## Who needs it and why
University field groups and diving clubs inspect piers, moorings and lake beds on summer trips. They need a small tethered underwater ROV in an open frame that one person can carry to a quay and repair there with hand tools.

## What it must do
- Hold its place in a 0.5 m/s current from ahead or abeam, and turn on the spot
- Float level and right itself, in the sea and in fresh water
- Give the pilot a view at least 40° up and down, also in dark, murky water
- Grip objects up to 50 mm across, lying at any angle, and carry 1 kg (weighed in water)

## Targets
- 30 vehicles a year
- At most 350 mm wide, 450 mm long and 380 mm high, without the trailing tether
- At most 10 kg in air, ready to dive
- Working depth 50 m, sealed to IP68
- 0.8 h of diving at a mean of 100 W
- Fresh battery within 5 minutes on the quay, with the electronics left shut
- Lifted out by its tether: 300 N with a jerk
- Selling price about €9,000; parts and work under €5,000

## What it must fit
- Our reel and surface box: 7 mm tether with one pair for data and no supply
- Our video software, which runs on a Raspberry Pi 4 (85 × 56 mm)
- Stereo depth camera, 90 × 25 × 25 mm, USB, two M3 threads 45 mm apart
- The customer's action camera in its own dive case, with the usual 3 mm finger joint and M5 screw

## Who makes it
A small marine-instrument firm with a general machine shop: sawing, welding, milling, turning, sheet work, routing and electronics assembly. Regular suppliers offer castings, rubber and plastic mouldings, extrusions, laser cutting, printed parts, forgings and surface treatment.

# The design

## What 50 m, a current and a jerk ask for

- **Pressure:** 1,025 × 9.81 × 50 = 0.50 MPa.
- **Current:** a 0.3 × 0.3 m face with a drag factor of 1.2 at 0.5 m/s takes ½ × 1,025 × 1.2 × 0.09 × 0.25 = 14 N. At the working depth, 50 m of tether across the stream add 54 N, about half of it at the vehicle. I need some 41 N ahead and sideways.
- **Lifting:** 300 N on one point.
- **Payload:** 10 N at the jaws, far ahead of the middle.
- **Energy:** 100 W × 0.8 h = 80 Wh, carried aboard, since the tether brings no power.

## Foam above, weight below, water through the middle

| Choice | Taken | Rejected, and why |
|---|---|---|
| Body | Two side plates, deck and two cross bars, open to the water | A closed shell needs a mould for 30 a year, and hides what must be repaired on a quay |
| Thrusters | Four level ones at 33° to the keel, two upright | Two level and two upright give no side force; a single upright one would need the middle, where the main housing lies |
| Battery | Own tube beside the main housing | In line with the electronics, the 135 mm pack makes a 190 mm housing 325 mm long, more than the frame, and every change opens the electronics |
| Thruster motor | Flooded outrunner, potted stator | A dry motor adds a housing and a shaft seal to each of 180 thrusters a year; the price aim rules that out |

The frame is a 300 mm cube of 10 mm HDPE, which just floats by itself in the sea. Float and top slab hold about 3.4 litres of foam at 100 kg/m³, so they lift 3.4 × 0.925 = 3.1 kg. The foam crushes at 2 MPa, four times the pressure.

Two 270 g ballast blocks hang right astern, one at each side with the port one further out, against the gripper and the starboard battery. Eight trim weights, each 0.38 N in water, set the rest. Fresh water takes about 9 × 0.025 × 9.81 = 2.2 N of lift from the vehicle; six weights come off and give back 2.3 N.

## Six thrusters without a seal

Each motor is rated 0.12 N·m at 5,400 rpm, or 68 W. With half of that in the jet and a 1,980 mm² throat round the hub, thrust is (4ρA)^⅓ × P^⅔ = 2.0 × 10.5, about 20 N. This gives:

- ahead: 4 × 20 × cos 33° = 67 N
- sideways: 4 × 20 × sin 33° = 44 N
- upward: 40 N
- turning: 80 N × 0.142 m = 11 N·m

For all but the upward push, two of the four level thrusters run backwards and give somewhat less, as all do if their shared limit of 24 A throttles them. At 45° surge and sway would both be 57 N. At 33° I gain speed ahead, but the side force barely covers the current, so the thrusters must be turned nearer 45° before release.

The 55 mm propeller runs 1 mm clear of its duct. The shaft turns in plain PPS bushes, which hardly swell in water, and their flanges take the thrust.

## Three dry tubes from stock sizes

Hull, battery and arm housings are 3½, 2⅜ and 1½ inch aluminium tube. Only the ends are bored, for two O-rings each. At the hull's seal bore the hoop stress is 0.5 × 88.9 / (2 × 2.7) = 8 MPa.

The computer lies on a printed tray with the control board beneath it. An aluminium bar leads its heat and the speed controller's into the rear cap. Ahead, a servo rated 0.06 N·m tilts the pilot camera ±45° behind a dome; a 9 g camera 20 mm off the axis needs 0.002 N·m.

The pack is 14.4 V × 6 Ah = 86 Wh. It leaves aft after two screws. For this the stern bracket is open on the battery's side and the hull's rear cap has a flat.

The two lamps stand 214 mm apart, well off the pilot's line of sight, so that lit particles glare less.

## A hand that closes, turns and gives way

**Grip.** A gear motor rated 0.27 N·m turns an M6 × 1 screw in a bronze push rod. With friction of 0.15 the rod pulls 270 / (2.68 × 0.235) = 430 N, close to the 440 N that its parts are laid out for. Each jaw tip gets 430 / 2 × 14 / 76 = 40 N. At a friction of 0.3 two tips hold 24 N, against 10 N of payload. Two thrust ball bearings, 3 kN static each, carry the screw, against a peak of 1 kN. The screw locks itself, so holding costs no current.

**Wrist.** An object 40 mm off the axis asks for 0.4 N·m. At 50 m the water pushes the 18 mm neck in with 127 N; at 10.5 mm radius and friction 0.15 this adds 0.2 N·m. The payload's overhang loads the ends of the neck's 25 mm bearing with 40 and 30 N, which costs another 0.1 N·m. That uses up the motor's rated 0.7 N·m, and the seal's drag comes on top, so at full depth a 1 kg object has to be gripped nearer its middle. To end that, the wrist needs a gear motor rated for 0.7 N·m plus the seal's drag, which has to be measured first, a clutch that slips well above that sum, and gears that bear more than the clutch lets through; it may cost length in the arm tube.

Thrusters can twist a gripped object harder than the gears' 1.2 N·m. A slip clutch therefore gives way at 2 × 0.3 × 285 N × 6.05 mm = 1.0 N·m.

## Pieces at 30 a year

| Pieces | Material | Process, and what it asks |
|---|---|---|
| Side plates, deck, cross bars | HDPE | Routed from sheet; threads in the edges made in a jig |
| Float, top slab | Foam | Routed, painted |
| Ducts, propellers, cones, tray, cradles, lamp holders, collars, case mount and foot, motor cage, thimble | PA12 | Powder sintered; no mould, and play in the seats |
| Tubes, caps, flange, dome ring, motor carrier, round bodies, reflectors | Aluminium 6061-T6 | Turned; most are then milled or drilled |
| Stereo housing, pod body, heat bar, fork | Aluminium 6061-T6 | Milled |
| Jaw plates | Aluminium 6061-T6 | Laser-cut, black anodised |
| Stereo and pod angles | Aluminium 5052-H32 | Laser-cut, bent |
| Hull brackets, nose plate, pressure washer, ballast arms | Stainless 316 | Laser-cut flat |
| Spindle, lead screw, sleeves, clutch hub | Stainless 316 | Turned |
| Tether eye | Stainless 316 | Bent rod, threaded |
| Ballast, trim weights | Stainless 316 | Sawn bar, coated |
| Windows and covers | Acrylic | Routed |
| Push rod; nose cap | Phosphor bronze; acetal | Turned; both are sliding bearings too |
| Foam pads; control board | Foam; FR4 | Laser-cut; etched and soldered |

Motors, servo, seals, bearings, dome, penetrators, connectors, cameras, computer, modem, speed controller and battery pack are bought.

## Leads that stay out of the propellers

Leads enter the rear cap through screwed penetrators, far enough apart for a socket spanner. Most are tied to posts, rails and deck. The tether wraps a thimble of 24.5 mm bend radius, which a cord links to the steel eye on top. A slack turn and a tie inboard keep the pull off the penetrator.

## Building it, and opening it again

1. Build thrusters and lamps, and screw them to the side plates.
2. Bolt foam and eye to the deck, then hang battery tube, rear cap with its open tray, action-camera case and stereo head.
3. Join both gripper drives on the bench and slide them into the arm tube from behind. Clamp the arm under the cross bars.
4. Bolt on both sides, thread the leads through and plug them in.
5. Slide the hull tube on from ahead, close it with the dome end, tie the leads and slide in the pack from astern.

The hull opens the same way, once the light-sensor pod ahead of it is off; notches in its flanges take a blade.

## Verdict on the brief

The model that follows has neither the battery's leak probe nor the stronger wrist motor with its clutch yet. Both must be in before release, as must the turned thrusters, the higher stereo head and the missing anodising.

| Target | Verdict |
|---|---|
| 350 × 450 × 380 mm | Met: about 316 × 406 × 340 mm |
| 10 kg | Estimated at 9.0 kg; to be weighed |
| 50 m, IP68 | To be tested; the stereo head's 35 mm span sees ½ × 0.5 × (35 / 3)² = 34 MPa in its aluminium back, of 240, and ¾ × 0.5 × (35 / 6)² = 13 MPa in its acrylic, of about 70 |
| 0.5 m/s current | Not shown abeam at 50 m: 44 N, less what reversing costs, against 41 N, hence the turn toward 45°; ahead (67 N) and turning on the spot (11 N·m) to be tested |
| Level, rights itself | To be tested in a tank; about 1° bow down in fresh water |
| View ±40° | Met for the line of sight, ±45°; looking fully up, the stereo head hides most of the picture's upper half, so it must be mounted higher |
| Dark, murky water | To be tested |
| 50 mm objects, any angle | Met: 62 mm between open tips; the wrist works within ±90° |
| 1 kg payload | Missed at 50 m for an object held 40 mm off the axis, for want of wrist torque; otherwise to be tested: the grip suffices, but trim is weak |
| 0.8 h at 100 W | To be tested; a full discharge of 86 Wh gives 0.86 h, so cold or aged cells may fall short; if they do, the pack needs more capacity |
| Battery in 5 minutes | To be tested; two screws, electronics shut, but a vacuum test of the tube follows |
| 300 N lift | To be tested, above all the tether's seizing; the deck sees 21 N·m / 2,980 mm³ = 7 MPa |
| Fits reel, computer and cameras | Met: 7 mm penetrator, two-wire modem, Pi 4 hole pattern, cradle for 90 × 25 × 25 mm with M3 screws 45 mm apart, 3 mm fingers with M5 screw |
| Repair on the quay | To be tried; joints are screwed, but a new thruster's plug must be soldered on |
| 30 a year, under €5,000 | Not costed; parts and work must be priced before release; flooded motors, stock tube and mould-free parts serve it |

The weak spots that stay open:

- A full payload pulls with 10 N × 0.22 m = 2.2 N·m against a righting moment of about 5 N·m, so, with the load hanging low, the bow drops by about 20°. The buyer has to be asked whether that will do; if not, foam above and ballast below must grow.
- The battery shadows part of the starboard lift duct; the loss has to be measured.
- On deck the hand would strike the ground, so the controller keeps it near level until the vehicle is under water.
- Battery tube and arm have no leak probe. The arm holds no cells and its supply is fused, but seawater can short the lithium cells and set them alight, so the battery tube must get a probe that alerts the pilot before anyone handles it, and a way for its wires into the hull has to be worked out.
- There is no anode, so the vehicle must be rinsed after the sea; battery caps, dome ring, pod and finned lamp are still bare aluminium and must be anodised.

design.py (build123d, millimetres) builds the pieces and their assembly, and ends with product, the parts list, where each made piece names the folder of its shop programs. Its other words: bodies: what moves as one, the first standing still; joins: how the copies of a body hold; joints: a tree, each at 0 in the pose drawn; stops: copies that meet at the end of a range; loops: pins that close a linkage; couples: gears, screws, belts and cables; cables: drawn only; order: each copy with the way it comes from, and how far; show: about six seconds of the product at work; along: threaded on before the wire is fixed; yearly: how many are made in a year; spec: the ratings, loads, sizes and flows of such a product; drives: what moves each axis; tools: tool points with their payload; balances: it walks, flies, swims or balances. Part 1 of 5:

FILE: design.py
"""Compact open-frame ROV: six thrusters, tilting camera, stereo camera, two lamps, gripper with wrist. +x is port, -y is ahead."""
from collections import namedtuple
from math import atan, cos, degrees, hypot, pi, radians, sin, tan

from build123d import *


# A turned piece: outside and inside from +z to -z as (diameter, z, chamfer), grooves as (bottom diameter, z, width below z).
Turned = namedtuple("Turned", "outside inside grooves inner_grooves", defaults=((), ()))


def ring_of(pitch_d, count, start=0):
    return [(pitch_d / 2 * cos(radians(start + 360 * k / count)), pitch_d / 2 * sin(radians(start + 360 * k / count))) for k in range(count)]


def corners(x, y):
    return [(i * x, j * y) for j in (-1, 1) for i in (1, -1)]


# Threads and seals
PITCH = {2: 0.4, 2.5: 0.45, 3: 0.5, 4: 0.7, 5: 0.8, 6: 1, 8: 1, 12: 1}  # M8 and M12 are fine threads
CLEAR = {2: 2.4, 2.5: 2.9, 3: 3.4, 4: 4.5, 5: 5.5}
RUN_OUT = 3  # pitches drilled past a blind thread
GROOVE = {1.5: (2.1, 1.15), 2: (2.7, 1.55)}  # O-ring cord: groove width and depth, 23 % squeeze
PORT, BIG_PORT, PORT_THREAD = 8, 12, 8  # penetrators M8 x 1 and M12 x 1
INSERT_D, INSERT_DEPTH, SHORT_INSERT_DEPTH = 4, 7.5, 5  # M3 heat-set inserts
PILOT = 1.7  # for 2.2 thread-forming screws
TEE_NUT = (15, 1.1, 5.3, 8)  # M4, for the screws that clamp or pry on the deck: flange, its thickness, barrel, height
WASHER, SMALL_WASHER, LARGE_WASHER = (5.3, 10, 1), (4.3, 9, 0.8), (5.3, 15, 1)  # ISO 7089, ISO 7093

# Frame
FRAME, PLATE, FRAME_R = 300, 10, 38
INNER = FRAME / 2 - PLATE
WINDOW_Y, WINDOW_Z, WINDOW_R = (15, 113), (63, 220), 8
HAND_SLOT, HAND_Z = (124, 36), 260
FOOT_SLOT, FOOT_Z = (224, 18), 28
SPARE_HOLE = (-133, 84)
TIE_HOLE, TIE_HOLE_PITCH, TIE_HOLE_Z = 3, 24, 138  # a pair in the front post
DECK_Z, DECK_Y, DECK_BOLT_Y = 240, 130, 98
DECK_UNDER, DECK_TOP = DECK_Z - PLATE / 2, DECK_Z + PLATE / 2
WEB_X, WELL_Y, WELL_R = 65, 55, 8  # wells over the vertical thrusters
RECESS_X = 54
STERN_RECESS = (13, 29)  # middle and half width, for the stern bracket's legs
BAR_Y, BAR_Z, BAR_W = 77, 51, 36
BAR_UNDER, BAR_TOP, BAR_EDGE = BAR_Z - PLATE / 2, BAR_Z + PLATE / 2, BAR_Y + BAR_W / 2
FRAME_THREAD, LEG_THREAD = 21, 15
FLOAT_FOAM = "closed-cell PVC foam H100, 100 kg/m3"  # crushes at 2 MPa, four times the pressure at the working depth of 50 m
FLOAT_H, FLOAT_PLAY = 55, 0.3
FLOAT_BOLTS = corners(92, 108)
FRONT_RECESS = (72, 5)  # in float and deck, behind the stereo housing
SLAB, SLAB_H, SLAB_R = (2 * WEB_X, 180), 17, 2
STRAP_W, STRAP_T, BUCKLE_X, BUCKLE = 25, 0.6, 35, (12, 31, 6)
STRAP_RECESS, FLOAT_HOLE = 32, 6
FOAM_POCKET, WASHER_SINK, NUT_SINK, TEE_SINK = 16, 3, 7, 3  # for the float's washers above, and the eye's nuts and the tee nuts below
SLAB_Z = DECK_TOP + FLOAT_H
EYE_D, EYE_R, EYE_TOP = 5, 9, 330
EYE_FOOT, EYE_THREAD = 225, 29
EYE_LEGS = [(0, -EYE_R), (0, EYE_R)]
BALLAST, BALLAST_Y, BALLAST_ARM = (42, 25.4, 31.75), 134, (16, 7)  # stainless bar, hung right astern; its arm's width, and length past the holes
STATIONS = (72, 116)  # pairs of holes in each half of a cross bar
BALLAST_X = (STATIONS[1], -STATIONS[0])  # to port, against the battery's weight
# With all eight trim weights the vehicle lies level in the sea, with 2 N of lift. Each weighs 0.38 N in water.
# For fresh water all come off but two at the port stern; for a camera in the action case, the port bow pair.
TRIM, TRIM_COUNTS = (35, 25.4, 6.35), (2, 3, 3)  # port bow, port and starboard stern; each screw takes three
FOAM_PAD, FOAM_GAP = 2, 1.4  # free and fitted thickness of the foam pads
TIE_W, TIE_T, TIE_ROOM = 2.5, 1, 4.4
POST_TIES = [(1, -1, 146), (1, 1, 137), (1, 1, 80), (-1, 1, 137), (-1, 1, 80)]  # side, end, height
MIDDLE_TIE_Z = 94  # on the starboard plate
RAIL_TIES, WIDE_TIES = [(1, -99), (1, -26), (-1, -26)], [(1, 27), (1, 47), (-1, 47)]  # side, y; the wide ones hold a lift thruster's lead too
STRONG_TIE, TIE_HEAD, TIE_EYE = (3.6, 1.2), (4.6, 8.8, 6.4), (8.8, 4.4, 1.8)  # strap; head; screw eye, its hole and thickness
TIE_THREAD = 10

# Tether thimble: x points from the middle of its bow toward the eye
THIMBLE_R, THIMBLE_T, THIMBLE_HOLE, THIMBLE_LIP = 24.5, 9, 30, 1.5  # the tether's bend; the lips end so far inside its centre line
THROAT, THROAT_ANGLE, THROAT_L = 4.5, 30, 21  # half the distance between the strands, their slant toward it, and the length that is seized
THIMBLE_REACH, THIMBLE_Z, THIMBLE_YAW, THIMBLE_DROOP = 42, 331, 30, 11  # how its crown lies from the eye
SEIZING, CORD, CORD_BEND = (9, 13.5, 18), 4, 7.5  # three ties along the throat; the cord between thimble and eye
CORD_RUN, CORD_AT, CORD_RISE = 43.7, (2.3, 328), 3  # between the middles of its bends; the first one's reach and height, and its slant toward the thimble

# Thrusters: z is the axis, toward the propeller; x points to the mount
VECTOR_ANGLE, VECTOR_AT = 33, (96.5, -112.5, 164)
LIFT_AT = (102, 0, 148)
POST_Y = (WINDOW_Y[1] + FRAME / 2) / 2
MOUNT_HOLES, MOUNT_PAD = (23, 16), (34, 27)
SADDLE_R, SADDLE_ARC, SADDLE_WINDOW, SADDLE_WINDOW_AT = 37, 150, (9, 20), 35  # round the lift ducts; the last is an angle from the pad
ARM_RECESS, ARM_FLANGE = (7, 9), 5.5  # in a vector duct's arm, behind the two outer screws: width and depth, and the wall left
DUCT_L, DUCT_R, THROAT_R, INLET_R, OUTLET_R = 42, 35, 28.5, 32, 31
DUCT_RIB = (7, 36.5)
STRUT, STRUTS = (8, 2.6), 3
HUB_D, HUB_Z, HUB_BORE = 27, (-16, -11), 10.2
CONE_L, CONE_SEAT, BASE_SCREW_R, LEAD_R, LEAD_D = 17, 4, 8.5, 8.5, 4.4
LEAD_POCKET, PHASE_R, PHASE_HOLE = (5, 3), 7.3, 3  # the lead's jacket ends in the flange; its phases go on under the stator, inside the rotor's rim
JACKET_END = HUB_Z[1] + LEAD_POCKET[1] - 0.5
LEAD_GRIP, LEAD_GRIP_SEAT = (4, 6.5, 5), 4  # a rubber sleeve, which the cone's screws squeeze onto the jacket
BUSH = (4, 5.5, 6, 9.5, 0.75)  # bore, outside, length, flange, flange thickness
STATOR_D, STATOR_SEAT, STATOR_Z = 18, 8, (-5, 9)
TUBE_END, TUBE_FLANGE = 10, -7
BEARING_TUBE = Turned(
    [(STATOR_SEAT, TUBE_END, 0.3), (STATOR_SEAT, STATOR_Z[0]), (10, STATOR_Z[0]), (10, TUBE_FLANGE), (24, TUBE_FLANGE, 0.3), (24, HUB_Z[1], 0.3)],
    [(BUSH[1], TUBE_END, 0.3), (BUSH[1], HUB_Z[1], 0.3)])
ROTOR_D, ROTOR_Z, ROTOR_END, SHAFT_END = 23, (-5, 15), 4.1, -15.3
BUSH_PLAY, END_FLOAT, CLIP_T = 0.08, 0.1, 0.6
SHAFT_WASHER_Z = HUB_Z[1] - BUSH[4] - END_FLOAT - SMALL_WASHER[2]  # the washer, not the clip, runs on the bush's flange
CLIP_Z = SHAFT_WASHER_Z - CLIP_T
PROP_R, PROP_PITCH, PROP_Z, PROP_TIP, PROP_SCREW_R, PROP_SEAT = 27.5, 44, 6, 25, 7, 17.5
BLADES, BLADE_T, BLADE_CHORDS = 3, 1.6, [(10, 14), (17, 21), (23, 22), (28, 12)]  # radius, chord

# Main housing: z points outward from the bracket's inner face
HULL_Z = 141
SHEET = 3.04
BRACKET_D, BRACKET_BORE, LEG_X, LEG_W, LEG_FILLET = 111, 94, 26.5, 14, 6
FLANGE_HOLES, RING_HOLES = ring_of(102, 4, 45), ring_of(87, 6, 30)
# The battery comes out aft: there the stern bracket is open, its upper legs stand to port, and the rear cap has a flat
BOW_LEGS, STERN_LEGS = (LEG_X, -LEG_X), (0, -LEG_X)
STERN_HOLES, STERN_OPENING, STERN_FILLET = ring_of(102, 4, 10), (LEG_W / 2, 20), 4
CAP_FLAT, CAP_FLAT_ANGLE = 47.3, 55
BOW_LEG_HOLES, STERN_LEG_HOLES = [[(i * LEG_X, BAR_Z - HULL_Z) for i in (1, -1)] + [(x, DECK_Z - HULL_Z) for x in legs] for legs in (BOW_LEGS, STERN_LEGS)]
FLANGE_D, FLANGE_T, BOSS_H, SPIGOT_L = 110, 8, 3.5, 16
HULL_D, HULL_STOCK_BORE, HULL_BORE = 88.9, 82.55, 83.5  # 3 1/2 in tube
HULL_HALF = BAR_EDGE - FLANGE_T
FIT = 0.1  # play of a spigot in its seal bore
HULL_GROOVES = [(HULL_BORE - 2 * GROOVE[2][1], z, GROOVE[2][0]) for z in (-12, -18)]
FLANGE_OUTSIDE = [(BRACKET_BORE - 0.3, BOSS_H, 0.5), (BRACKET_BORE - 0.3, 0), (FLANGE_D, 0, 0.5), (FLANGE_D, -FLANGE_T, 0.5),
                  (HULL_BORE - FIT, -FLANGE_T), (HULL_BORE - FIT, -FLANGE_T - SPIGOT_L, 0.8)]
DOME_R, DOME_T, DOME_FLANGE = 37, 3, 80.6
SPIGOT_INSIDE = [(76, -FLANGE_T), (76, -FLANGE_T - SPIGOT_L, 0.5)]
FRONT_FLANGE = Turned(FLANGE_OUTSIDE, [(2 * (DOME_R - DOME_T), BOSS_H, 0.3), (2 * (DOME_R - DOME_T), -FLANGE_T)] + SPIGOT_INSIDE, HULL_GROOVES)
REAR_CAP = Turned(FLANGE_OUTSIDE, [(0, BOSS_H), (0, -FLANGE_T)] + SPIGOT_INSIDE, HULL_GROOVES)
DOME_SEAL, RING_THREAD = 74, 5.5
PRY_NOTCH, PRY_R, PRY_ANGLES = (10, 2), 42.2, (90, 210, 330)  # a blade goes between flange and tube here: width, depth, inner end
RING_D, RING_T, RING_NOTCH, RING_SINK = 98, 5.5, 7, (6, 1.5)
DOME_RING = Turned([(RING_D, RING_T, 0.4), (RING_D, 0, 0.3)],
                   [(2 * DOME_R + 0.6, RING_T, 0.4), (2 * DOME_R + 0.6, DOME_T), (DOME_FLANGE + 0.4, DOME_T), (DOME_FLANGE + 0.4, 0, 0.3)])
PORTS = ring_of(67, 12, 15) + [(16.5, 4), (-16.5, 4)]  # far enough apart for a socket spanner
BIG_PORTS = [(0, 15), (0, -15)]
MOUTH, MOUTH_L, LEAD_IN = 1.3, 7.5, 1.8  # how much wider than its seal bore a screwed tube's mouth is, its length, and the cone behind it


def sealed_tube(d, stock_bore, bore, length, deep, screwed=False):
    """Stock tube from z = 0 down, with a seal bore and a 20 degree lead-in at each end.
    Where screws hold the caps, their holes lie in a wider mouth, which the O-rings pass without touching."""
    end = [(bore + MOUTH, 0, 0.3), (bore + MOUTH, -MOUTH_L), (bore, -MOUTH_L - LEAD_IN)] if screwed else [(bore + 1.1, 0), (bore, -1.5)]
    end += [(bore, -deep), (stock_bore, -deep - 0.5)]
    return Turned([(d, 0, 0.4), (d, -length, 0.4)], end + [(b, -length - z, *chamfer) for b, z, *chamfer in reversed(end)])


HULL_TUBE = sealed_tube(HULL_D, HULL_STOCK_BORE, HULL_BORE, 2 * HULL_HALF, SPIGOT_L + 1)

# Electronics tray, about the housing's centre
TRAY_X, TRAY_Y, TRAY_Z, TRAY_RING = 37, (-64, 62), (-7, -4), (82, 70, 3)
TRAY_BOSS, TRAY_BOSS_H = 5.5, 4
TRAY_SCREWS, TRAY_FOOT, SERVO_WIRE_HOLE = [(25, 3), (-25, 3)], (7, 4, 14), (-15, -58.5)
HEAT_BAR, HEAT_BAR_Y, HEAT_FOOT = (22, 6.35), -31, (41, 8)  # leads the computer's and the speed controller's heat into the rear cap
GAP_PAD, GAP_PAD_FITTED = (20, 30, 2), 1.5
HEAT_BAR_Z = TRAY_Z[1] + TRAY_BOSS_H - GAP_PAD_FITTED - HEAT_BAR[1]
HEAT_SCREWS = [(i * 16.5, HEAT_BAR_Z + HEAT_BAR[1] / 2) for i in (1, -1)]
COMPUTER, COMPUTER_Y, COMPUTER_HOLES = (56, 85), -2, [(x, y - 10) for x, y in corners(24.5, 29)]  # Raspberry Pi 4 pattern
PROCESSOR_Y, JACK_FACE, CARD = -12, 45, (11, 15, 1, 2.5)  # microSD card: its sizes, and how far it stands out
JACK_PINS, HEAT_RELIEF = 2, (30, 2)  # the jacks' pins stand out under the board; length and depth of the heat bar's relief beneath them
HEAT_RELIEF_Y = COMPUTER_Y + JACK_FACE - 11
USB_JACKS, ETHERNET_JACK = [(1, 5.6), (19, 5.6), (19, 13.6)], (-18, 8)  # those in use, as (x, z)
USB_PLUG, ETHERNET_PLUG = [(12, 4.5, 9), (15, 7.5, 24)], [(11.7, 8, 14), (14, 12, 22)]  # USB-A and RJ45: nose and grip
MODEM, MODEM_Y, MODEM_HOLES, MODEM_POST = (44, 22), -49.5, [(19, 0), (-19, 0)], 18
COMPASS, COMPASS_Z, COMPASS_HOLES = (22, 14), 27, [(8, 0), (-8, 0)]  # on the tray's ring, far from the power leads
LEAK_PROBE, LEAK_PROBE_Z = (10, 5, 3), -38
BOARD, BOARD_T, BOARD_Y, BOARD_HOLES, BOARD_HOLE = (58, 72), 1.6, -19, corners(25.5, 32.5), 2.7
SOCKETS = {"supply": (0, 30), "port lamp": (15, 30), "starboard lamp": (-15, 30), "speed controller": (24.5, 16), "gripper": (-24.5, 15),
           "computer": (-24.5, -4), "servo": (24.5, -4), "leak probe": (-14, -31)}  # on the control board: to port and aft of its centre
ESC, ESC_Y, ESC_HOLES = (42, 40), 40, corners(15.25, 15.25)  # 30.5 mm pattern
ESC_Z = HEAT_BAR_Z - GAP_PAD_FITTED
MOTOR_SOCKETS, SOCKET_BLOCK = [(6.3 * (k - 2.5), 10.5) for k in range(6)], (38, 10, 15.5)  # on the speed controller, as (x, z)
MOTOR_PLUG = [(3.6, 8.5, 6), (5.6, 11, 12)]  # three poles, keyed: nose and grip
TILT_Y, TILT_RANGE = -84, 45
SERVO, SERVO_AXIS, SERVO_EARS, SERVO_HOLES, SERVO_X = (22.8, 12.2), 6.1, (32.3, 2.5), (8.6, -19.2), -1
SERVO_Z, SPLINE_D = (-15.9, 6.8, 10.8, 13.8), 4.8  # case bottom, case top, collar, spline
HORN, SERVO_WALL = (7, 4, 11, 2.5), 7.5  # horn: hub, width and length of its arm, thickness
CRADLE_REACH, CRADLE_T, CAMERA, CAMERA_HOLES = 13.5, 5.5, (25, 24), [(10.5, 0), (-10.5, 0)]

# Battery housing
BATTERY_AT, BATTERY_D, BATTERY_L = (-50, -81.5, 203.5), 60.325, 157.5  # 2 3/8 in tube, close to the hull
BATTERY_BORE, CAP_SPIGOT, CAP_SCREW_Z, CAP_FLOOR = 54.5, 20, -4, 3
BATTERY_STOCK_BORE = 53.975
BATTERY_TUBE = sealed_tube(BATTERY_D, BATTERY_STOCK_BORE, BATTERY_BORE, BATTERY_L, CAP_SPIGOT + 1, screwed=True)
BATTERY_CAP_T, CAP_THREAD = 5, 5
LEAD_ROOM, PACK_SEAT, PACK_RECESS, PACK_LEAD_IN = 36, 12.5, 46.4, 2.6  # in the front cap: room for the leads, then the pack's seat and the cone that finds it
SWITCH_RIM, SWITCH_BOSS, SWITCH_FLOOR, SWITCH_SEAT = (58, 2.5), (46, 11), 3, 7  # the rear cap is slim, so that it passes the stern duct


def cap_spigot(d, bore):
    """Outside of a screwed cap, from its rim inward: a step that fills the tube's mouth, then the land for the O-rings."""
    step = 0.2 - MOUTH_L
    return [(d, 0, 0.3), (bore + MOUTH - FIT, 0), (bore + MOUTH - FIT, step), (bore - FIT, step - MOUTH), (bore - FIT, -CAP_SPIGOT, 0.8)]


def cap_grooves(bore):
    return [(bore - 2 * GROOVE[2][1], z, GROOVE[2][0]) for z in (-10.8, -15.3)]


BATTERY_CAP = Turned(
    [(BATTERY_D, BATTERY_CAP_T, 1.5)] + cap_spigot(BATTERY_D, BATTERY_BORE),
    [(0, BATTERY_CAP_T), (0, -CAP_FLOOR), (LEAD_ROOM, -CAP_FLOOR), (LEAD_ROOM, -PACK_SEAT, 0.5), (PACK_RECESS, -PACK_SEAT), (PACK_RECESS, -CAP_SPIGOT, PACK_LEAD_IN)],
    cap_grooves(BATTERY_BORE))
SWITCH_CAP = Turned(
    [(*SWITCH_BOSS, 1), (SWITCH_BOSS[0], SWITCH_RIM[1]), (*SWITCH_RIM, 0.8)] + cap_spigot(SWITCH_RIM[0], BATTERY_BORE),
    [(0, SWITCH_BOSS[1]), (0, SWITCH_FLOOR), (LEAD_ROOM, SWITCH_FLOOR), (LEAD_ROOM, -SWITCH_SEAT, 0.5), (PACK_RECESS, -SWITCH_SEAT), (PACK_RECESS, -CAP_SPIGOT, PACK_LEAD_IN)],
    cap_grooves(BATTERY_BORE))
BATTERY_SCREWS = (0, 180)  # a driver reaches them through the rear windows
SWITCH_AT, RELIEF_AT, BATTERY_VENT_AT = (0, -7.5), (9, 10), (-9, 10)  # in the rear cap; all open into the lead room
SWITCH_CAP_WAY = [[0, CAP_SPIGOT + 0.3, 0], [8, 0, 1], [0, 80, 0]]  # out of the tube, inboard, and aft between stern duct and bracket
PACK, PAD_GAP = (45.6, BATTERY_L - PACK_SEAT - SWITCH_SEAT - 2 * FOAM_GAP), 14  # leads and gas pass the gap in the foam ring
PACK_VALLEY, PACK_SOCKET, PACK_SOCKET_Y = (6.5, 14.5), (16, 8, 5), -1  # width and floor of the valley between the cells; the socket at the pack's rear end
PACK_KEY, PACK_KEY_Y, PACK_KEY_DEPTH = (3, 10), -20.5, 4.5  # a pin in the front cap keeps the valley over the leads
PACK_PLUG = [(13, 6, 4.5), (16, 8, 6)]  # nose and grip; the shut cap keeps it in
SOCKET_NOSE, PLUG_SLEEVE = 6, (15, 9, 9.4)  # the socket's threaded nose; the plug's locking sleeve: outside, length, and the bore of its shoulder
BATTERY_CLAMP_Y, BATTERY_CLAMP_W, BATTERY_CLAMP_X, COLLAR_FOOT = (-64, 64), 9, 38, 6
CLAMP_WALL, CLAMP_EAR, CLAMP_GAP, CLAMP_PLAY = 3, 6.5, 1.5, 0.1

# Stereo housing: z points ahead from the window's seat
STEREO_AT, STEREO, STEREO_DEPTH, STEREO_WINDOW = (0, -168.8, 280), (156, 57), 34, 6
STEREO_RUN = STEREO[0] - STEREO[1]
STEREO_POCKET, STEREO_SEAL, STEREO_FLAT = (35, 31), 40.5, 0.9
STEREO_SCREW_R = 24.5
STEREO_HOLES = ([(STEREO_RUN * k / 4, j * STEREO_SCREW_R) for j in (1, -1) for k in range(-2, 3)]
                + [(i * (STEREO_RUN / 2 + STEREO_SCREW_R * cos(radians(a))), STEREO_SCREW_R * sin(radians(a))) for i in (1, -1) for a in (-45, 0, 45)])
STEREO_CAMERA, STEREO_CAMERA_X, STEREO_LENSES = (90, 25, 25), 13, (-32.5, -11, 17.5, 32.5)
STEREO_CAMERA_HOLES, STEREO_BACK = [(STEREO_CAMERA_X + i * 22.5, 0) for i in (1, -1)], 4
STEREO_SEAT, STEREO_PAD = FOAM_GAP - STEREO_POCKET[1], 24  # foam discs press the cradle against the window
FOOT_X, FOOT_HOLE_Z, FOOT_HOLE_Y = 62, 261, -116
STEREO_ANGLE_W, POD_ANGLE_W, ANGLE_T, ANGLE_R, ANGLE_END, STEREO_TOE = 18, 12, 3.42, 4.5, 6, 11
FOOT_HOLES = [(i * FOOT_X, FOOT_HOLE_Z - STEREO_AT[2]) for i in (1, -1)]
SCREW_THREAD = 7  # blind threads for the window and mounting screws

# Light-sensor pod
POD_AT, POD_D, POD_EARS, POD_SCREW_X, POD_DEPTH = (49, -122, 215), 30, (42, 10), 16, 18
POD_POCKETS, POD_SEAL, POD_HOLE_Y = [(16, 7), (12, 10)], 21.5, -86
COVER_T = 5

# Gripper camera
WORK_CAMERA_AT, WORK_CAMERA_D, WORK_CAMERA_L, WORK_WINDOW_D = (STATIONS[0], -90, 85), 60, 40, 57
WORK_HOLES, WORK_SEAL = ring_of(50, 8, 22.5), 41.5
WORK_STEP, WORK_BOARD_HOLES, WORK_THREAD = 14, [(14, 0), (-14, 0)], 6.3
WORK_BODY = Turned([(WORK_CAMERA_D, 0, 0.5), (WORK_CAMERA_D, -WORK_CAMERA_L, 1.5)],
                   [(35, 0, 0.3), (35, -WORK_STEP), (22, -WORK_STEP), (22, -30), (0, -30), (0, -WORK_CAMERA_L)])
BAR_HOLE_PITCH = 16

# Lamps: z points ahead from the cover's seat, x outboard
LAMP_AT, LAMP_D, LAMP_BOLT = (107, -139, 82), 45, (-135, 119)
LAMP_HOLES, LAMP_SEAL, LAMP_THREAD = ring_of(38, 4, 75), 30.5, 6
LAMP_POCKET, LAMP_PORT_X, LAMP_BACK_HOLES = (26, 10), 8, ring_of(24, 3)[1:]
SHORT_LAMP_L, LONG_LAMP_L, LONG_LAMP_D = 24, 44, 43


def lamp_inside(length):
    return [(LAMP_POCKET[0], 0, 0.3), (LAMP_POCKET[0], -LAMP_POCKET[1]), (0, -LAMP_POCKET[1]), (0, -length)]


FINNED_LAMP = Turned([(LAMP_D, 0, 0.3), (LAMP_D, -SHORT_LAMP_L, 0.5)], lamp_inside(SHORT_LAMP_L),
                     [(42.6, -3, 4)] + [(39, z, 1.5) for z in (-11, -15, -19)])
LONG_LAMP = Turned([(49, 0, 1), (49, -9, 0.5), (LONG_LAMP_D, -9), (LONG_LAMP_D, -LONG_LAMP_L, 0.5)], lamp_inside(LONG_LAMP_L))
LED_T, LED_D = 1.6, 9
REFLECTOR_H = LAMP_POCKET[1] - LED_T - 0.2  # clear of the cover, which seats on the body
REFLECTOR = Turned([(25.8, REFLECTOR_H, 0.2), (25.8, 3), (18, 3), (18, 0)], [(23.6, REFLECTOR_H), (11, 0.6), (11, 0)])
HOLDER_T, HOLDER_PAD, HOLDER_SLEEVE = 5, (6, 18), (50, 17)

# Action-camera case
CASE_AT, CASE, CASE_WALL = (125, -166, 296), (69, 52, 27), 3
CASE_LENS, CASE_LENS_AT, CASE_BUTTON_AT = (36, 36, 8), (13, 10), (-21, -8)
PRONG_Z, PRONG_R, PRONG_T, PRONG_PITCH = 260, 7.5, 3, 6  # GoPro finger joint, drawn shut by its screw
MOUNT_PRONG = PRONG_PITCH - PRONG_T
MOUNT_W, MOUNT_T, MOUNT_PAD_Z, MOUNT_SCREW_Y = 24, 6.5, 244, -120
CASE_FOOT, CASE_FOOT_HOLES = (32, 3), corners(3, 11.5)
CASE_RIB, CASE_RIB_PITCH, CASE_BOSS, CASE_RIM = (1.2, 0.8), 6, (6, 1), (1.5, 2)  # width and height of each
CASE_SCREWS = [(CASE_AT[0] + i * 6.5, MOUNT_SCREW_Y) for i in (1, -1)]

# Gripper: z points ahead from the tube's front end, y up
ARM_AT, ARM_D = (0, -139, 24), 38.1  # 1 1/2 in tube
ARM_L, ARM_BORE, ARM_SCREWS, ARM_CLAMP_W, ARM_CLAMP_X = 260, 32.5, (90, 210, 330), 24, 26
ARM_STOCK_BORE, ARM_CLAMP_Y = 31.75, 71
ARM_TUBE = sealed_tube(ARM_D, ARM_STOCK_BORE, ARM_BORE, ARM_L, CAP_SPIGOT + 1, screwed=True)
ARM_SPIGOT, ARM_GROOVES = cap_spigot(ARM_D, ARM_BORE), cap_grooves(ARM_BORE)
NOSE_T, NOSE_PLATE, NOSE_HOLES, NOSE_THREAD = 9, (37, 18.6, 0.91), ring_of(31, 4, 45), 6
NECK_D, NECK_BORE, LIP_SEAL, THRUST_T = 18, 18.15, (24, 4), 3
NOSE_CAP = Turned([(ARM_D, NOSE_T, 0.5)] + ARM_SPIGOT,
                  [(LIP_SEAL[0], NOSE_T, 0.3), (LIP_SEAL[0], NOSE_T - LIP_SEAL[1]), (NECK_BORE, NOSE_T - LIP_SEAL[1], 0.3), (NECK_BORE, -CAP_SPIGOT, 0.6)], ARM_GROOVES)
TAIL_T, CAGE_SEAT, TAIL_END = 6, 25.2, -CAP_SPIGOT - 9
TAIL_CAP = Turned([(ARM_D, TAIL_T, 1)] + ARM_SPIGOT + [(CAGE_SEAT, -CAP_SPIGOT), (CAGE_SEAT, TAIL_END, 0.6)], [(0, TAIL_T), (0, TAIL_END)], ARM_GROOVES)
CAGE_PINS = [(a, TAIL_END + 3.5) for a in (0, 180)]  # angle and height of the set screws that key the cage to the tail cap
FORK_Z, FORK_SEAT, FORK_FLOOR, FORK_GAP, FORK_T, FORK_HUB, FORK_R = 13.2, 7, 9, 18.5, 26.5, 14, 6.5
FORK_SET_Z, DIMPLE = FORK_Z + FORK_SEAT / 2, (4.1, 1)  # the fork's set screws stand in dimples
TIP_D, TIP_CONE = 16.5, 2  # the dimples lie on a tip that the seal's lip passes without touching; a 20 degree cone opens the lip
PIVOT_X, PIVOT_Z, PIVOT_HOLE = 14, 34, 4.1
PIVOT_D, PIVOT_L, JAW_PLAY = 6, FORK_GAP - 0.05, 0.2  # the jaws turn on sleeves, through which the screws clamp the fork
PIVOT_SLEEVE = Turned([(PIVOT_D, PIVOT_L / 2, 0.2), (PIVOT_D, -PIVOT_L / 2, 0.2)], [(PIVOT_HOLE, PIVOT_L / 2), (PIVOT_HOLE, -PIVOT_L / 2)])
STROKE, PIN_D, TONGUE = 8, 5, (4.6, 8, 5)  # tongue: thickness, length behind and ahead of the pin
PIN_Z = PIVOT_Z - STROKE / 2
JAW_SWING = 2 * degrees(atan(STROKE / 2 / PIVOT_X))
JAW_OUTER, JAW_INNER, JAW_TIP, JAW_BOSS, JAW_TAIL = ((-42, 24), 56), ((-44, 25), 48), -22, 8.6, 11
JAW_TIES = [(-43 + 52 * cos(radians(a)), 24.5 + 52 * sin(radians(a))) for a in (5, 35)]
JAW_GAPS = (5, 12)  # between the plates of the port and of the starboard jaw
ROD_D, ROD_STOP, ROD_COLLAR, ROD_CHAMBER, ROD_THREAD, LEAD_SCREW_D = 10, -23, (17, 3), 17.5, 19, 6
BUFFER = (9.5, 16, 2)  # on each face of the rod's collar: soft ends of the stroke, so that the screw can't wedge
ROD_END = ROD_STOP - BUFFER[2] - STROKE - ROD_COLLAR[1]
THRUST_BEARING, RACE_T, SCREW_COLLAR, CIRCLIP_T = (9, 20, 7), 2, (14, 2), 1  # F9-20M, one on each side of the screw's collar
BEARING_Z = ROD_END - BUFFER[2]  # the shut rod stops on the front bearing's still washer, so that nothing brakes the screw
COLLAR_Z = BEARING_Z - THRUST_BEARING[2]
BEARING_BACK = COLLAR_Z - SCREW_COLLAR[1] - THRUST_BEARING[2]
SPINDLE_SHOULDER, SPINDLE_END, CARRIER_D, CARRIER_SEAT = -CAP_SPIGOT - 0.2, BEARING_BACK - 3, 30, 24
CARRIER_Z, CARRIER_END, GRIP_MOTOR_Z, MOTOR_WALL, CARRIER_BORE = -24, -132, -69, 3, 25.3
SPINDLE = Turned(
    [(TIP_D, FORK_Z + FORK_SEAT, 0.5), (TIP_D, FORK_Z), (NECK_D, FORK_Z - TIP_CONE), (NECK_D, SPINDLE_SHOULDER), (CARRIER_D, SPINDLE_SHOULDER, 0.3), (CARRIER_D, CARRIER_Z, 0.3),
     (CARRIER_SEAT - 0.04, CARRIER_Z), (CARRIER_SEAT - 0.04, SPINDLE_END, 0.4)],
    [(ROD_D, FORK_Z + FORK_SEAT, 0.3), (ROD_D, ROD_STOP, 0.6), (ROD_CHAMBER, ROD_STOP), (ROD_CHAMBER, BEARING_Z, 0.3),
     (THRUST_BEARING[1], BEARING_Z), (THRUST_BEARING[1], SPINDLE_END, 0.3)], (), [(THRUST_BEARING[1] + 1, BEARING_BACK, 1.1)])
PUSH_ROD = Turned(
    [(ROD_D - 0.05, PIN_Z + TONGUE[2], 0.6), (ROD_D - 0.05, ROD_END + ROD_COLLAR[1]), (ROD_COLLAR[0], ROD_END + ROD_COLLAR[1], 0.2), (ROD_COLLAR[0], ROD_END, 0.3)],
    [(0, PIN_Z + TONGUE[2]), (0, ROD_END)], [(ROD_D - 2 * GROOVE[1.5][1], z, GROOVE[1.5][0]) for z in (10, 5)])
SCREW_TIP, SCREW_SHOULDER, SCREW_RELIEF, JOURNAL_D = ROD_END + ROD_THREAD - 2, BEARING_Z - 0.5, 2, THRUST_BEARING[0] - 0.02
HUB_END, HUB_SET_Z, SHAFT_SOCKET = 4, 8.5, 10  # ahead of a gear motor's face: the hub on its shaft and its set screw; depth of its bore
SCREW_SET_Z = GRIP_MOTOR_Z + HUB_SET_Z
LEAD_SCREW = Turned(
    [(LEAD_SCREW_D, SCREW_TIP, 0.7), (LEAD_SCREW_D, SCREW_SHOULDER), (JOURNAL_D, SCREW_SHOULDER, 0.3), (JOURNAL_D, COLLAR_Z), (SCREW_COLLAR[0], COLLAR_Z, 0.2),
     (SCREW_COLLAR[0], COLLAR_Z - SCREW_COLLAR[1], 0.2), (JOURNAL_D, COLLAR_Z - SCREW_COLLAR[1]), (JOURNAL_D, GRIP_MOTOR_Z + HUB_END, 0.3)],
    [(0, SCREW_TIP), (0, GRIP_MOTOR_Z + HUB_END)], [(4.6, SCREW_SHOULDER + SCREW_RELIEF, SCREW_RELIEF)])
CARRIER = Turned([(CARRIER_D, CARRIER_Z, 0.3), (CARRIER_D, CARRIER_END, 0.3)],
                 [(CARRIER_SEAT, CARRIER_Z, 0.5), (CARRIER_SEAT, GRIP_MOTOR_Z + MOTOR_WALL), (7.1, GRIP_MOTOR_Z + MOTOR_WALL), (7.1, GRIP_MOTOR_Z),
                  (CARRIER_BORE, GRIP_MOTOR_Z), (CARRIER_BORE, CARRIER_END, 0.5)])
CARRIER_SET_Z, SMALL_DIMPLE = (CARRIER_Z - 5, CARRIER_END + 3.5), (3.1, 1)  # the carrier's set screws stand in dimples too
MOTOR_D, MOTOR_CAN, MOTOR_BOSS, MOTOR_SHAFT, MOTOR_HOLES = 25, 31, (7, 2.5), (4, 12, 3.5), [(8.5, 0), (-8.5, 0)]
GRIP_GEARBOX, WRIST_GEARBOX, TERMINAL_BOARD = 21, 27, 4
WRIST_MOTOR_Z, WRIST_RANGE = -163, 95  # from the middle to each stop; it works within 90 degrees
WRIST_SET_Z = WRIST_MOTOR_Z + HUB_SET_Z
DRIVE_PLUG, DRIVE_RIM, DRIVE_STEP = (CARRIER_BORE - 0.05, CARRIER_END + 7), CARRIER_END - 1.5, (23.9, CARRIER_END - 11.5)
# Slip clutch: a disc spring presses two friction washers on the drive cap's floor. Its screw is set until the hand slips at 1 N m, under the gearbox's 1.2
CLUTCH_CUP, CLUTCH_BORE, CLUTCH_FLATS, CLUTCH_SCREW = (15.6, CARRIER_END - 1), 9, 8, (6, 10)
FRICTION_WASHER, PRESSURE_T, KEY_PLAY = (9.2, 15, 1), 1.52, 0.2
DISC_SPRING, DISC_FITTED = (6.2, 12.5, 0.5, 0.85), 0.6  # DIN 2093 B: bore, outside, thickness, free height; 285 N as fitted
PRESSURE_Z = CLUTCH_CUP[1] + FRICTION_WASHER[2]
DISC_Z, HUB_FLANGE_Z, HUB_FLANGE_T = PRESSURE_Z + PRESSURE_T, DRIVE_STEP[1] - FRICTION_WASHER[2], 2
HUB_TIP, FLATS_L, DRIVE_HUB, SHAFT_FLAT = DISC_Z - 0.2, 2, 10, MOTOR_SHAFT[2] - MOTOR_SHAFT[0] / 2
DRIVE_CAP = Turned(
    [(*DRIVE_PLUG, 0.5), (DRIVE_PLUG[0], CARRIER_END), (CARRIER_D, CARRIER_END, 0.2), (CARRIER_D, DRIVE_RIM, 0.2), (DRIVE_STEP[0], DRIVE_RIM), (*DRIVE_STEP, 0.4)],
    [(CLUTCH_CUP[0], DRIVE_PLUG[1], 0.3), CLUTCH_CUP, (CLUTCH_BORE, CLUTCH_CUP[1]), (CLUTCH_BORE, DRIVE_STEP[1], 0.3)])
CLUTCH_HUB = Turned(
    [(CLUTCH_BORE - 0.05, HUB_TIP, 0.3), (CLUTCH_BORE - 0.05, HUB_FLANGE_Z), (FRICTION_WASHER[1], HUB_FLANGE_Z, 0.2), (FRICTION_WASHER[1], HUB_FLANGE_Z - HUB_FLANGE_T, 0.4),
     (DRIVE_HUB, HUB_FLANGE_Z - HUB_FLANGE_T), (DRIVE_HUB, WRIST_MOTOR_Z + HUB_END, 0.4)], [(0, HUB_TIP), (0, WRIST_MOTOR_Z + HUB_END)])
# Wrist angle: a ring on the drive cap, magnetised across, passes two Hall sensors in the cage's lug, which read sine and cosine
ANGLE_MAGNET, HALL, HALL_ANGLES = (24, 28, 3), (4, 1.5, 3), (225, 315)
LUG_Z = DRIVE_RIM - ANGLE_MAGNET[2] - 0.8
STOP_PIN, STOP_PIN_DEPTH, STOP_PIN_Z = (4, 8), 4.7, LUG_Z - 2.5  # the pin in the drive cap meets the cage's lug
CAGE_D, CAGE_FLOAT, WIRE_R, WIRE_HOLE = 31.2, 0.5, 9.9, 2.5  # the cage is keyed to the tail cap, but finds its own place lengthwise
CAGE_END = CAP_SPIGOT - ARM_L + CAGE_FLOAT
PRINT_PLAY, PIN_HOLE = 0.4, 3.2  # play of a printed seat, and its hole for a set screw that keys it
WIRE_WAY = (4.4, 11, 14.3)  # width and radii of the grooves for wires and Hall sensors in the cage

# Cables
LEAD, TETHER, POWER_WIRE, WIRE, THIN_WIRE, CORE = 4, 7, 3, 2, 1.5, 1
CABLE_BEND = 3.5  # bend radius in diameters
RUN_X = INNER - TIE_ROOM / 2  # under the ties
SECOND_RUN_X = RUN_X - LEAD - 0.2
# The battery's cores and the stereo and starboard lamp leads run as one bundle, two by two, under the deck, along the float's back and down amidships
BUNDLE = 2 * LEAD + 0.1
BUNDLE_OFF = STRONG_TIE[1] + BUNDLE / 2  # its middle, from the face that it is tied to
BUNDLE_X, BUNDLE_Y, BUNDLE_Z, BUNDLE_DROP_X = BUNDLE_OFF + 0.15 - INNER, DECK_Y + BUNDLE_OFF, DECK_UNDER - BUNDLE_OFF, -7.5
BUNDLE_START, BUNDLE_TURN_Y = (-103, -104), -76
BUNDLE_TIES_Y, BUNDLE_TIES_X = (-65, 65, 112), (-72, -28)
SINGLE_X, SINGLE_Z, SINGLE_TIES = INNER - STRONG_TIE[1] - LEAD / 2 - 0.15, DECK_UNDER - STRONG_TIE[1] - LEAD / 2, [(-1, -112), (1, 65)]  # side, y
TETHER_STAY = (52, DECK_Y + STRONG_TIE[1] + TETHER / 2)

BELOW = (Align.CENTER, Align.CENTER, Align.MAX)
ABOVE = (Align.CENTER, Align.CENTER, Align.MIN)


def ahead(x, y, z):
    return Location(Plane((x, y, z), x_dir=(1, 0, 0), z_dir=(0, -1, 0)))


def astern(x, y, z):
    return Location(Plane((x, y, z), x_dir=(-1, 0, 0), z_dir=(0, 1, 0)))


def abeam(side, x, y, z):
    return Location(Plane((side * x, y, z), x_dir=(0, side, 0), z_dir=(side, 0, 0)))


def under(x, y, z):
    return Location((x, y, z), (180, 0, 0))


def radial(angle, r, z):
    return Rot(0, 0, angle) * Pos(r, 0, z) * Rot(0, 90, 0)


def turned_about(axis, z):
    """Half a turn about the x, y or z axis through the centre line at height z."""
    return Pos(0, 0, z) * Rot(*[180 * (axis == a) for a in "xyz"]) * Pos(0, 0, -z)


def eye_reach(width):
    """From the middle of a tie's bundle to its screw."""
    return width / 2 + STRONG_TIE[1] + TIE_HEAD[0] + TIE_EYE[0] / 2


def tie_seat(at, eye, out=(0, 0, -1)):
    """The place of a tie with a screw eye: on a face that looks out, with the eye to one side of the leads."""
    return Location(Plane(at, x_dir=eye, z_dir=out))


VECTOR = ahead(*VECTOR_AT) * Rot(0, -VECTOR_ANGLE, 0)
VECTORS = [VECTOR] + [turned_about(a, VECTOR_AT[2]) * VECTOR for a in "yxz"]  # port and starboard bow, port and starboard stern
LIFTS = [under(*LIFT_AT), Rot(0, 0, 180) * under(*LIFT_AT)]
THRUSTERS = VECTORS + LIFTS
VECTOR_PAD = VECTOR.inverse() * abeam(1, INNER, -POST_Y, VECTOR_AT[2])
LIFT_PAD = Pos(INNER - LIFT_AT[0], 0, 0) * Rot(0, 90, 0)
PAD_HOLES = corners(MOUNT_HOLES[0] / 2, MOUNT_HOLES[1] / 2)
PADS = [t * VECTOR_PAD for t in VECTORS] + [t * LIFT_PAD for t in LIFTS]
BATTERY_CLAMP_HOLES, BATTERY_FOOT_HOLES = [[(BATTERY_AT[0] + i * BATTERY_CLAMP_X, y) for y in BATTERY_CLAMP_Y] for i in (-1, 1)]
POD_ANGLE_X = POD_AT[0] + POD_SCREW_X
STEREO_FEET = [(x, FOOT_HOLE_Y) for x, _ in FOOT_HOLES]
TEE_NUTS, DECK_THREADS = BATTERY_CLAMP_HOLES + BATTERY_FOOT_HOLES + STEREO_FEET, CASE_SCREWS + [(POD_ANGLE_X, POD_HOLE_Y)]
BUNDLE_HIGH = DECK_Z + eye_reach(BUNDLE)
BUNDLE_WAY = [(*BUNDLE_START, BUNDLE_Z), (BUNDLE_X, BUNDLE_TURN_Y, BUNDLE_Z), (BUNDLE_X, BUNDLE_Y, BUNDLE_Z), (-110, BUNDLE_Y, BUNDLE_Z), (-86, BUNDLE_Y, BUNDLE_HIGH),
              (BUNDLE_DROP_X, BUNDLE_Y, BUNDLE_HIGH), (BUNDLE_DROP_X, BUNDLE_Y, 190)]
BUNDLE_SLANT = Vector(BUNDLE_WAY[1]) - Vector(BUNDLE_WAY[0])
BUNDLE_ACROSS = BUNDLE_SLANT.cross(Vector(0, 0, 1)).normalized()
LEAD_TIES = ([tie_seat(Vector(*BUNDLE_START, DECK_UNDER) + BUNDLE_SLANT / 3, BUNDLE_ACROSS)] + [tie_seat((BUNDLE_X, y, DECK_UNDER), (1, 0, 0)) for y in BUNDLE_TIES_Y]
             + [tie_seat((x, DECK_Y, BUNDLE_HIGH), (0, 0, -1), (0, 1, 0)) for x in BUNDLE_TIES_X])
SINGLE_LEAD_TIES = [tie_seat((i * SINGLE_X, y, DECK_UNDER), (-i, 0, 0)) for i, y in SINGLE_TIES]
TETHER_STAY_AT = tie_seat((TETHER_STAY[0], DECK_Y, DECK_Z), (1, 0, 0), (0, 1, 0))
TIE_SCREWS = [seat * Pos(eye_reach(width), 0) for seats, width in ((LEAD_TIES, BUNDLE), (SINGLE_LEAD_TIES, LEAD), ([TETHER_STAY_AT], TETHER)) for seat in seats]
TIE_THREADS = [(screw.position.X, screw.position.Y) for screw in TIE_SCREWS if screw.position.Z < DECK_UNDER + 1]
TIE_EDGE_X = [screw.position.X for screw in TIE_SCREWS if screw.position.Z > DECK_UNDER + 1]
BALLAST_HOLES = [(i * BAR_HOLE_PITCH / 2, 0) for i in (1, -1)]
BAR_HOLES = [(i * ARM_CLAMP_X, BAR_Y - ARM_CLAMP_Y) for i in (1, -1)] + [p for x in STATIONS for p in corners(x, BAR_HOLE_PITCH / 2)]
WORK_MOUNT_Z = [WORK_CAMERA_AT[1] + BAR_Y + j * BAR_HOLE_PITCH / 2 for j in (1, -1)]
WORK_FLAT = WORK_CAMERA_AT[2] - BAR_TOP


# Features that many pieces share

def chamfered(piece):
    """Outside and inside of a turned piece as (radius, z), with the chamfers drawn."""
    loop = [(p[0] / 2, p[1], p[2] if len(p) > 2 else 0) for p in piece.outside + piece.inside[::-1]]
    drawn = []
    for k, (r, z, c) in enumerate(loop):
        near = [loop[k - 1], loop[(k + 1) % len(loop)]]
        drawn.append([(r + (q[0] - r) * c / hypot(q[0] - r, q[1] - z), z + (q[1] - z) * c / hypot(q[0] - r, q[1] - z)) for q in near] if c else [(r, z)])
    count = len(piece.outside)
    return sum(drawn[:count], []), sum(drawn[count:], [])[::-1]

def half_section(piece):
    outside, inside = chamfered(piece)
    with BuildSketch(Plane.XZ) as section:
        Polygon(*outside, *inside[::-1], align=None)
        for d, z, width in piece.grooves:
            with Locations((d / 2, z)):
                Rectangle(10, width, align=(Align.MIN, Align.MAX), mode=Mode.SUBTRACT)
        for d, z, width in piece.inner_grooves:
            with Locations((0, z)):
                Rectangle(d / 2, width, align=(Align.MIN, Align.MAX), mode=Mode.SUBTRACT)
    return section.sketch


def bore(d, depth):
    Cylinder(d / 2, depth, align=BELOW, mode=Mode.SUBTRACT)


def tapped(d, depth):
    """A blind thread, and the core hole beyond it."""
    bore(d, depth)
    bore(d - PITCH[d], depth + RUN_OUT * PITCH[d])


def seal_groove(d, cord, run=0, z=0):
    """Outline of a face seal's groove: a ring, or a racetrack with straights of that run."""
    with BuildSketch(Plane.XY.offset(z)) as groove:
        for width, mode in ((d + GROOVE[cord][0], Mode.ADD), (d - GROOVE[cord][0], Mode.SUBTRACT)):
            SlotCenterToCenter(run, width, mode=mode) if run else Circle(width / 2, mode=mode)
    return groove.sketch


def at_height(points, z):
    return [(x, y, z) for x, y in points]


# Frame

def side_plate_holes():
    """(y, z, diameter) of the holes in a side plate."""
    bolts = [(j * y, z) for y, z in ((DECK_BOLT_Y, DECK_Z), (BAR_Y, BAR_Z)) for j in (1, -1)] + [LAMP_BOLT]
    screws = [(j * POST_Y + a, VECTOR_AT[2] + b) for j in (1, -1) for a, b in PAD_HOLES] + [(b, LIFT_AT[2] + a) for a, b in PAD_HOLES] + [SPARE_HOLE]
    return [(*p, CLEAR[5]) for p in bolts] + [(*p, CLEAR[3]) for p in screws] + [(j * TIE_HOLE_PITCH / 2 - POST_Y, TIE_HOLE_Z, TIE_HOLE) for j in (1, -1)]


def make_side_plate():
    with BuildPart() as plate:
        with BuildSketch():
            RectangleRounded(FRAME, FRAME, FRAME_R, align=(Align.CENTER, Align.MIN))
            with Locations(*[(j * sum(WINDOW_Y) / 2, sum(WINDOW_Z) / 2) for j in (1, -1)]):
                RectangleRounded(WINDOW_Y[1] - WINDOW_Y[0], WINDOW_Z[1] - WINDOW_Z[0], WINDOW_R, mode=Mode.SUBTRACT)
            with Locations((0, HAND_Z)):
                RectangleRounded(*HAND_SLOT, WINDOW_R, mode=Mode.SUBTRACT)
            with Locations((0, FOOT_Z)):
                SlotOverall(*FOOT_SLOT, mode=Mode.SUBTRACT)
        extrude(amount=PLATE)
        for y, z, d in side_plate_holes():
            with Locations((y, z, PLATE)):
                bore(d, PLATE)
    return plate.part


def deck_outline(half_width, recesses):
    """An H with a well at each side, and recesses (end, middle, half width, depth) in its ends."""
    with BuildSketch() as outline:
        Rectangle(2 * half_width, 2 * DECK_Y)
        with Locations((INNER, 0), (-INNER, 0)):
            RectangleRounded(2 * (INNER - WEB_X), 2 * WELL_Y, WELL_R, mode=Mode.SUBTRACT)
        for end, middle, x, depth in recesses:
            with Locations((middle, end * DECK_Y)):
                RectangleRounded(2 * x, 2 * depth, min(WELL_R, depth - 0.5), mode=Mode.SUBTRACT)
    return outline.sketch


def edge_threads(bolt_y, legs):
    """(place, thread, depth) of the holes in the edges of the deck or a cross bar."""
    return ([(abeam(i, INNER, y, PLATE / 2), 5, FRAME_THREAD) for i in (1, -1) for y in bolt_y]
            + [((ahead if y < 0 else astern)(x, y, PLATE / 2), 4, LEG_THREAD) for x, y in legs])


DECK_EDGE_THREADS = (edge_threads((-DECK_BOLT_Y, DECK_BOLT_Y), [(x, -BAR_EDGE) for x in BOW_LEGS] + [(-x, BAR_EDGE) for x in STERN_LEGS])
                     + [(astern(x, DECK_Y, PLATE / 2), 4, TIE_THREAD) for x in TIE_EDGE_X])
BAR_EDGE_THREADS = edge_threads((0,), [(i * LEG_X, -BAR_W / 2) for i in (1, -1)])


def make_deck():
    with BuildPart() as deck:
        extrude(deck_outline(INNER, [(-1, 0, RECESS_X, DECK_Y - BAR_EDGE), (1, *STERN_RECESS, DECK_Y - BAR_EDGE), (-1, 0, *FRONT_RECESS)]), amount=PLATE)
        with Locations(*at_height(EYE_LEGS, PLATE)):
            bore(CLEAR[5], PLATE)
        with Locations(*at_height(FLOAT_BOLTS, PLATE)):
            bore(5, PLATE)
        with Locations(*at_height(DECK_THREADS + TIE_THREADS, PLATE)):
            bore(4, PLATE)
        with Locations(*at_height(TEE_NUTS, PLATE)):
            bore(TEE_NUT[2], PLATE)
        for place, d, depth in DECK_EDGE_THREADS:
            with Locations(place):
                tapped(d, depth)
    return deck.part


def make_cross_bar():
    with BuildPart() as bar:
        Box(2 * INNER, BAR_W, PLATE, align=ABOVE)
        with Locations(*at_height(BAR_HOLES, PLATE)):
            bore(CLEAR[4], PLATE)
        for place, d, depth in BAR_EDGE_THREADS:
            with Locations(place):
                tapped(d, depth)
    return bar.part


def make_float():
    with BuildPart() as block:
        extrude(deck_outline(INNER - FLOAT_PLAY, []), amount=FLOAT_H)
        with BuildSketch():
            with Locations((0, -DECK_Y - 2 * FRONT_RECESS[1])):
                RectangleRounded(2 * FRONT_RECESS[0] + WELL_R, 6 * FRONT_RECESS[1], WELL_R)
        extrude(amount=FLOAT_H, mode=Mode.SUBTRACT)
        with Locations(*at_height(FLOAT_BOLTS + EYE_LEGS, FLOAT_H)):
            bore(FLOAT_HOLE, FLOAT_H)
        with Locations(*at_height(FLOAT_BOLTS, FLOAT_H)):
            bore(FOAM_POCKET, WASHER_SINK)
        with Locations(*[under(x, y, 0) for x, y in EYE_LEGS]):
            bore(FOAM_POCKET, NUT_SINK)
        with Locations(*[under(x, y, 0) for x, y in TEE_NUTS]):
            bore(FOAM_POCKET, TEE_SINK)
    return block.part


def make_top_slab():
    with BuildPart() as slab:
        with BuildSketch():
            RectangleRounded(*SLAB, SLAB_R)
        extrude(amount=SLAB_H)
        with Locations((0, 0, STRAP_T)):
            Box(STRAP_RECESS, SLAB[1], STRAP_T, align=BELOW, mode=Mode.SUBTRACT)  # room for the strap
        with Locations(*at_height(EYE_LEGS, SLAB_H)):
            bore(FLOAT_HOLE, SLAB_H)
    return slab.part


def make_tether_eye():
    rise = EYE_TOP - EYE_FOOT - EYE_R - EYE_D / 2
    with BuildPart() as eye:
        with BuildLine(Plane.YZ) as path:
            Line((-EYE_R, 0), (-EYE_R, rise))
            ThreePointArc((-EYE_R, rise), (0, rise + EYE_R), (EYE_R, rise))
            Line((EYE_R, rise), (EYE_R, 0))
        with BuildSketch():
            with Locations(EYE_LEGS[0]):
                Circle(EYE_D / 2)
        sweep(path=path.line)
    return eye.part


def bight(tail):
    """Corners of the tether's centre line round the thimble, with both strands run on for a length from the throat."""
    half = [(THROAT_X - tail, THROAT), (THROAT_X, THROAT), (THIMBLE_R, BIGHT_Y)]
    return half + [(x, -y) for x, y in reversed(half)]


BIGHT_Y = THIMBLE_R / tan(radians(THROAT_ANGLE)) + 0.5
THROAT_X = THIMBLE_R - (BIGHT_Y - THROAT) / tan(radians(THROAT_ANGLE))


def make_tether_thimble():
    """The tether wraps it in a groove, and both strands are seized to its tongue."""
    with BuildPart() as thimble:
        with BuildSketch() as outline:
            Polygon(*bight(THROAT_L + THIMBLE_LIP), align=None)
            fillet(outline.vertices().filter_by_position(Axis.X, THROAT_X - 1, THIMBLE_R), THIMBLE_R)
            offset(amount=-THIMBLE_LIP)
            Circle(THIMBLE_HOLE / 2, mode=Mode.SUBTRACT)
        extrude(amount=THIMBLE_T / 2, both=True)
        fillet(thimble.edges().filter_by(GeomType.CIRCLE).filter_by(lambda edge: abs(edge.radius - THIMBLE_HOLE / 2) < 0.01), CORD)
        with BuildLine() as groove:
            FilletPolyline(*bight(2 * THROAT_L), radius=THIMBLE_R)
        with BuildSketch(Plane.YZ.offset(THROAT_X - 2 * THROAT_L)):
            with Locations((THROAT, 0)):
                Circle(TETHER / 2 + 0.05)
        sweep(path=groove.line, mode=Mode.SUBTRACT)
    return thimble.part


def make_trim_weight():
    with BuildPart() as weight:
        Box(*TRIM, align=ABOVE)
        Hole(CLEAR[4] / 2)
    return weight.part


def make_ballast():
    with BuildPart() as weight:
        Box(*BALLAST, align=BELOW)
        with Locations(*BALLAST_HOLES):
            tapped(4, SCREW_THREAD + 1)
    return weight.part


def make_ballast_arm():
    """It lies on the rear cross bar, and the ballast hangs under its far end."""
    width, end = BALLAST_ARM
    reach, start = BALLAST_Y - BAR_Y, -BAR_HOLE_PITCH / 2 - end
    with BuildPart() as arm:
        with BuildSketch() as outline:
            with Locations((0, start)):
                Rectangle(width, reach - start, align=(Align.CENTER, Align.MIN))
            with Locations((0, reach)):
                Rectangle(BAR_HOLE_PITCH + 2 * end, width)
            fillet(outline.vertices(), 3)
            with Locations(*[(0, j * BAR_HOLE_PITCH / 2) for j in (1, -1)], *[(x, reach + y) for x, y in BALLAST_HOLES]):
                Circle(CLEAR[4] / 2, mode=Mode.SUBTRACT)
        extrude(amount=SHEET)
    return arm.part


def make_collar(d, width, screw_x, height, foot=0):
    """A slit collar: the tube lies along y, the seat is height above its axis, and the screw on +x draws the slit shut.
    A foot on -x is thin and has an open slot, so that the collar slides off a screw that is only slackened."""
    with BuildPart() as collar:
        with BuildSketch(Plane.XZ):
            with Locations((0, -CLAMP_EAR)):
                Rectangle(2 * screw_x + 10, height + CLAMP_EAR, align=(Align.CENTER, Align.MIN))
            if foot:
                with Locations((10 - screw_x, height - foot)):
                    Rectangle(d, d, align=(Align.MAX, Align.MAX), mode=Mode.SUBTRACT)
            Circle(d / 2 + CLAMP_WALL)
            with Locations((0, height)):
                Rectangle(d, CLAMP_WALL, align=(Align.CENTER, Align.MIN), mode=Mode.SUBTRACT)
            Circle((d + CLAMP_PLAY) / 2, mode=Mode.SUBTRACT)
            Rectangle(d, CLAMP_GAP, align=(Align.MIN, Align.CENTER), mode=Mode.SUBTRACT)
        extrude(amount=width / 2, both=True)
        for x in (screw_x,) if foot else (screw_x, -screw_x):
            with Locations((x, 0, height)):
                bore(CLEAR[4], height + CLAMP_EAR)
            with Locations((x, 0, -CLAMP_EAR)):
                bore(8.6, d)
        if foot:
            with BuildSketch(Plane.XY.offset(height)):
                with Locations((-screw_x - 5, 0)):
                    SlotCenterToCenter(10, CLEAR[4])
            extrude(amount=-foot, mode=Mode.SUBTRACT)
    return collar.part


def make_battery_collar():
    return make_collar(BATTERY_D, BATTERY_CLAMP_W, BATTERY_CLAMP_X, DECK_UNDER - BATTERY_AT[2], COLLAR_FOOT)


def make_arm_collar():
    return make_collar(ARM_D, ARM_CLAMP_W, ARM_CLAMP_X, BAR_UNDER - ARM_AT[2])


def make_case_mount():
    front, low = -DECK_Y - CASE_AT[1], DECK_UNDER - MOUNT_T
    with BuildPart() as mount:
        with BuildSketch(Plane.YZ):
            Polygon((front + 20, low), (front + 20, DECK_UNDER), (front - 0.5, DECK_UNDER), (front - 0.5, MOUNT_PAD_Z), (0, MOUNT_PAD_Z),
                    (0, MOUNT_PAD_Z - MOUNT_T), (front - 8, low), align=None)
        extrude(amount=MOUNT_W / 2, both=True)
        with Locations((0, 0, MOUNT_PAD_Z)):
            Cylinder(CASE_FOOT[0] / 2 - 1, MOUNT_T, align=BELOW)
        with Locations(*at_height(CASE_FOOT_HOLES, MOUNT_PAD_Z)):
            bore(PILOT, 2 * MOUNT_T)
        with Locations(*[(x - CASE_AT[0], y - CASE_AT[1], DECK_UNDER) for x, y in CASE_SCREWS]):
            bore(CLEAR[4], MOUNT_T)
    return mount.part
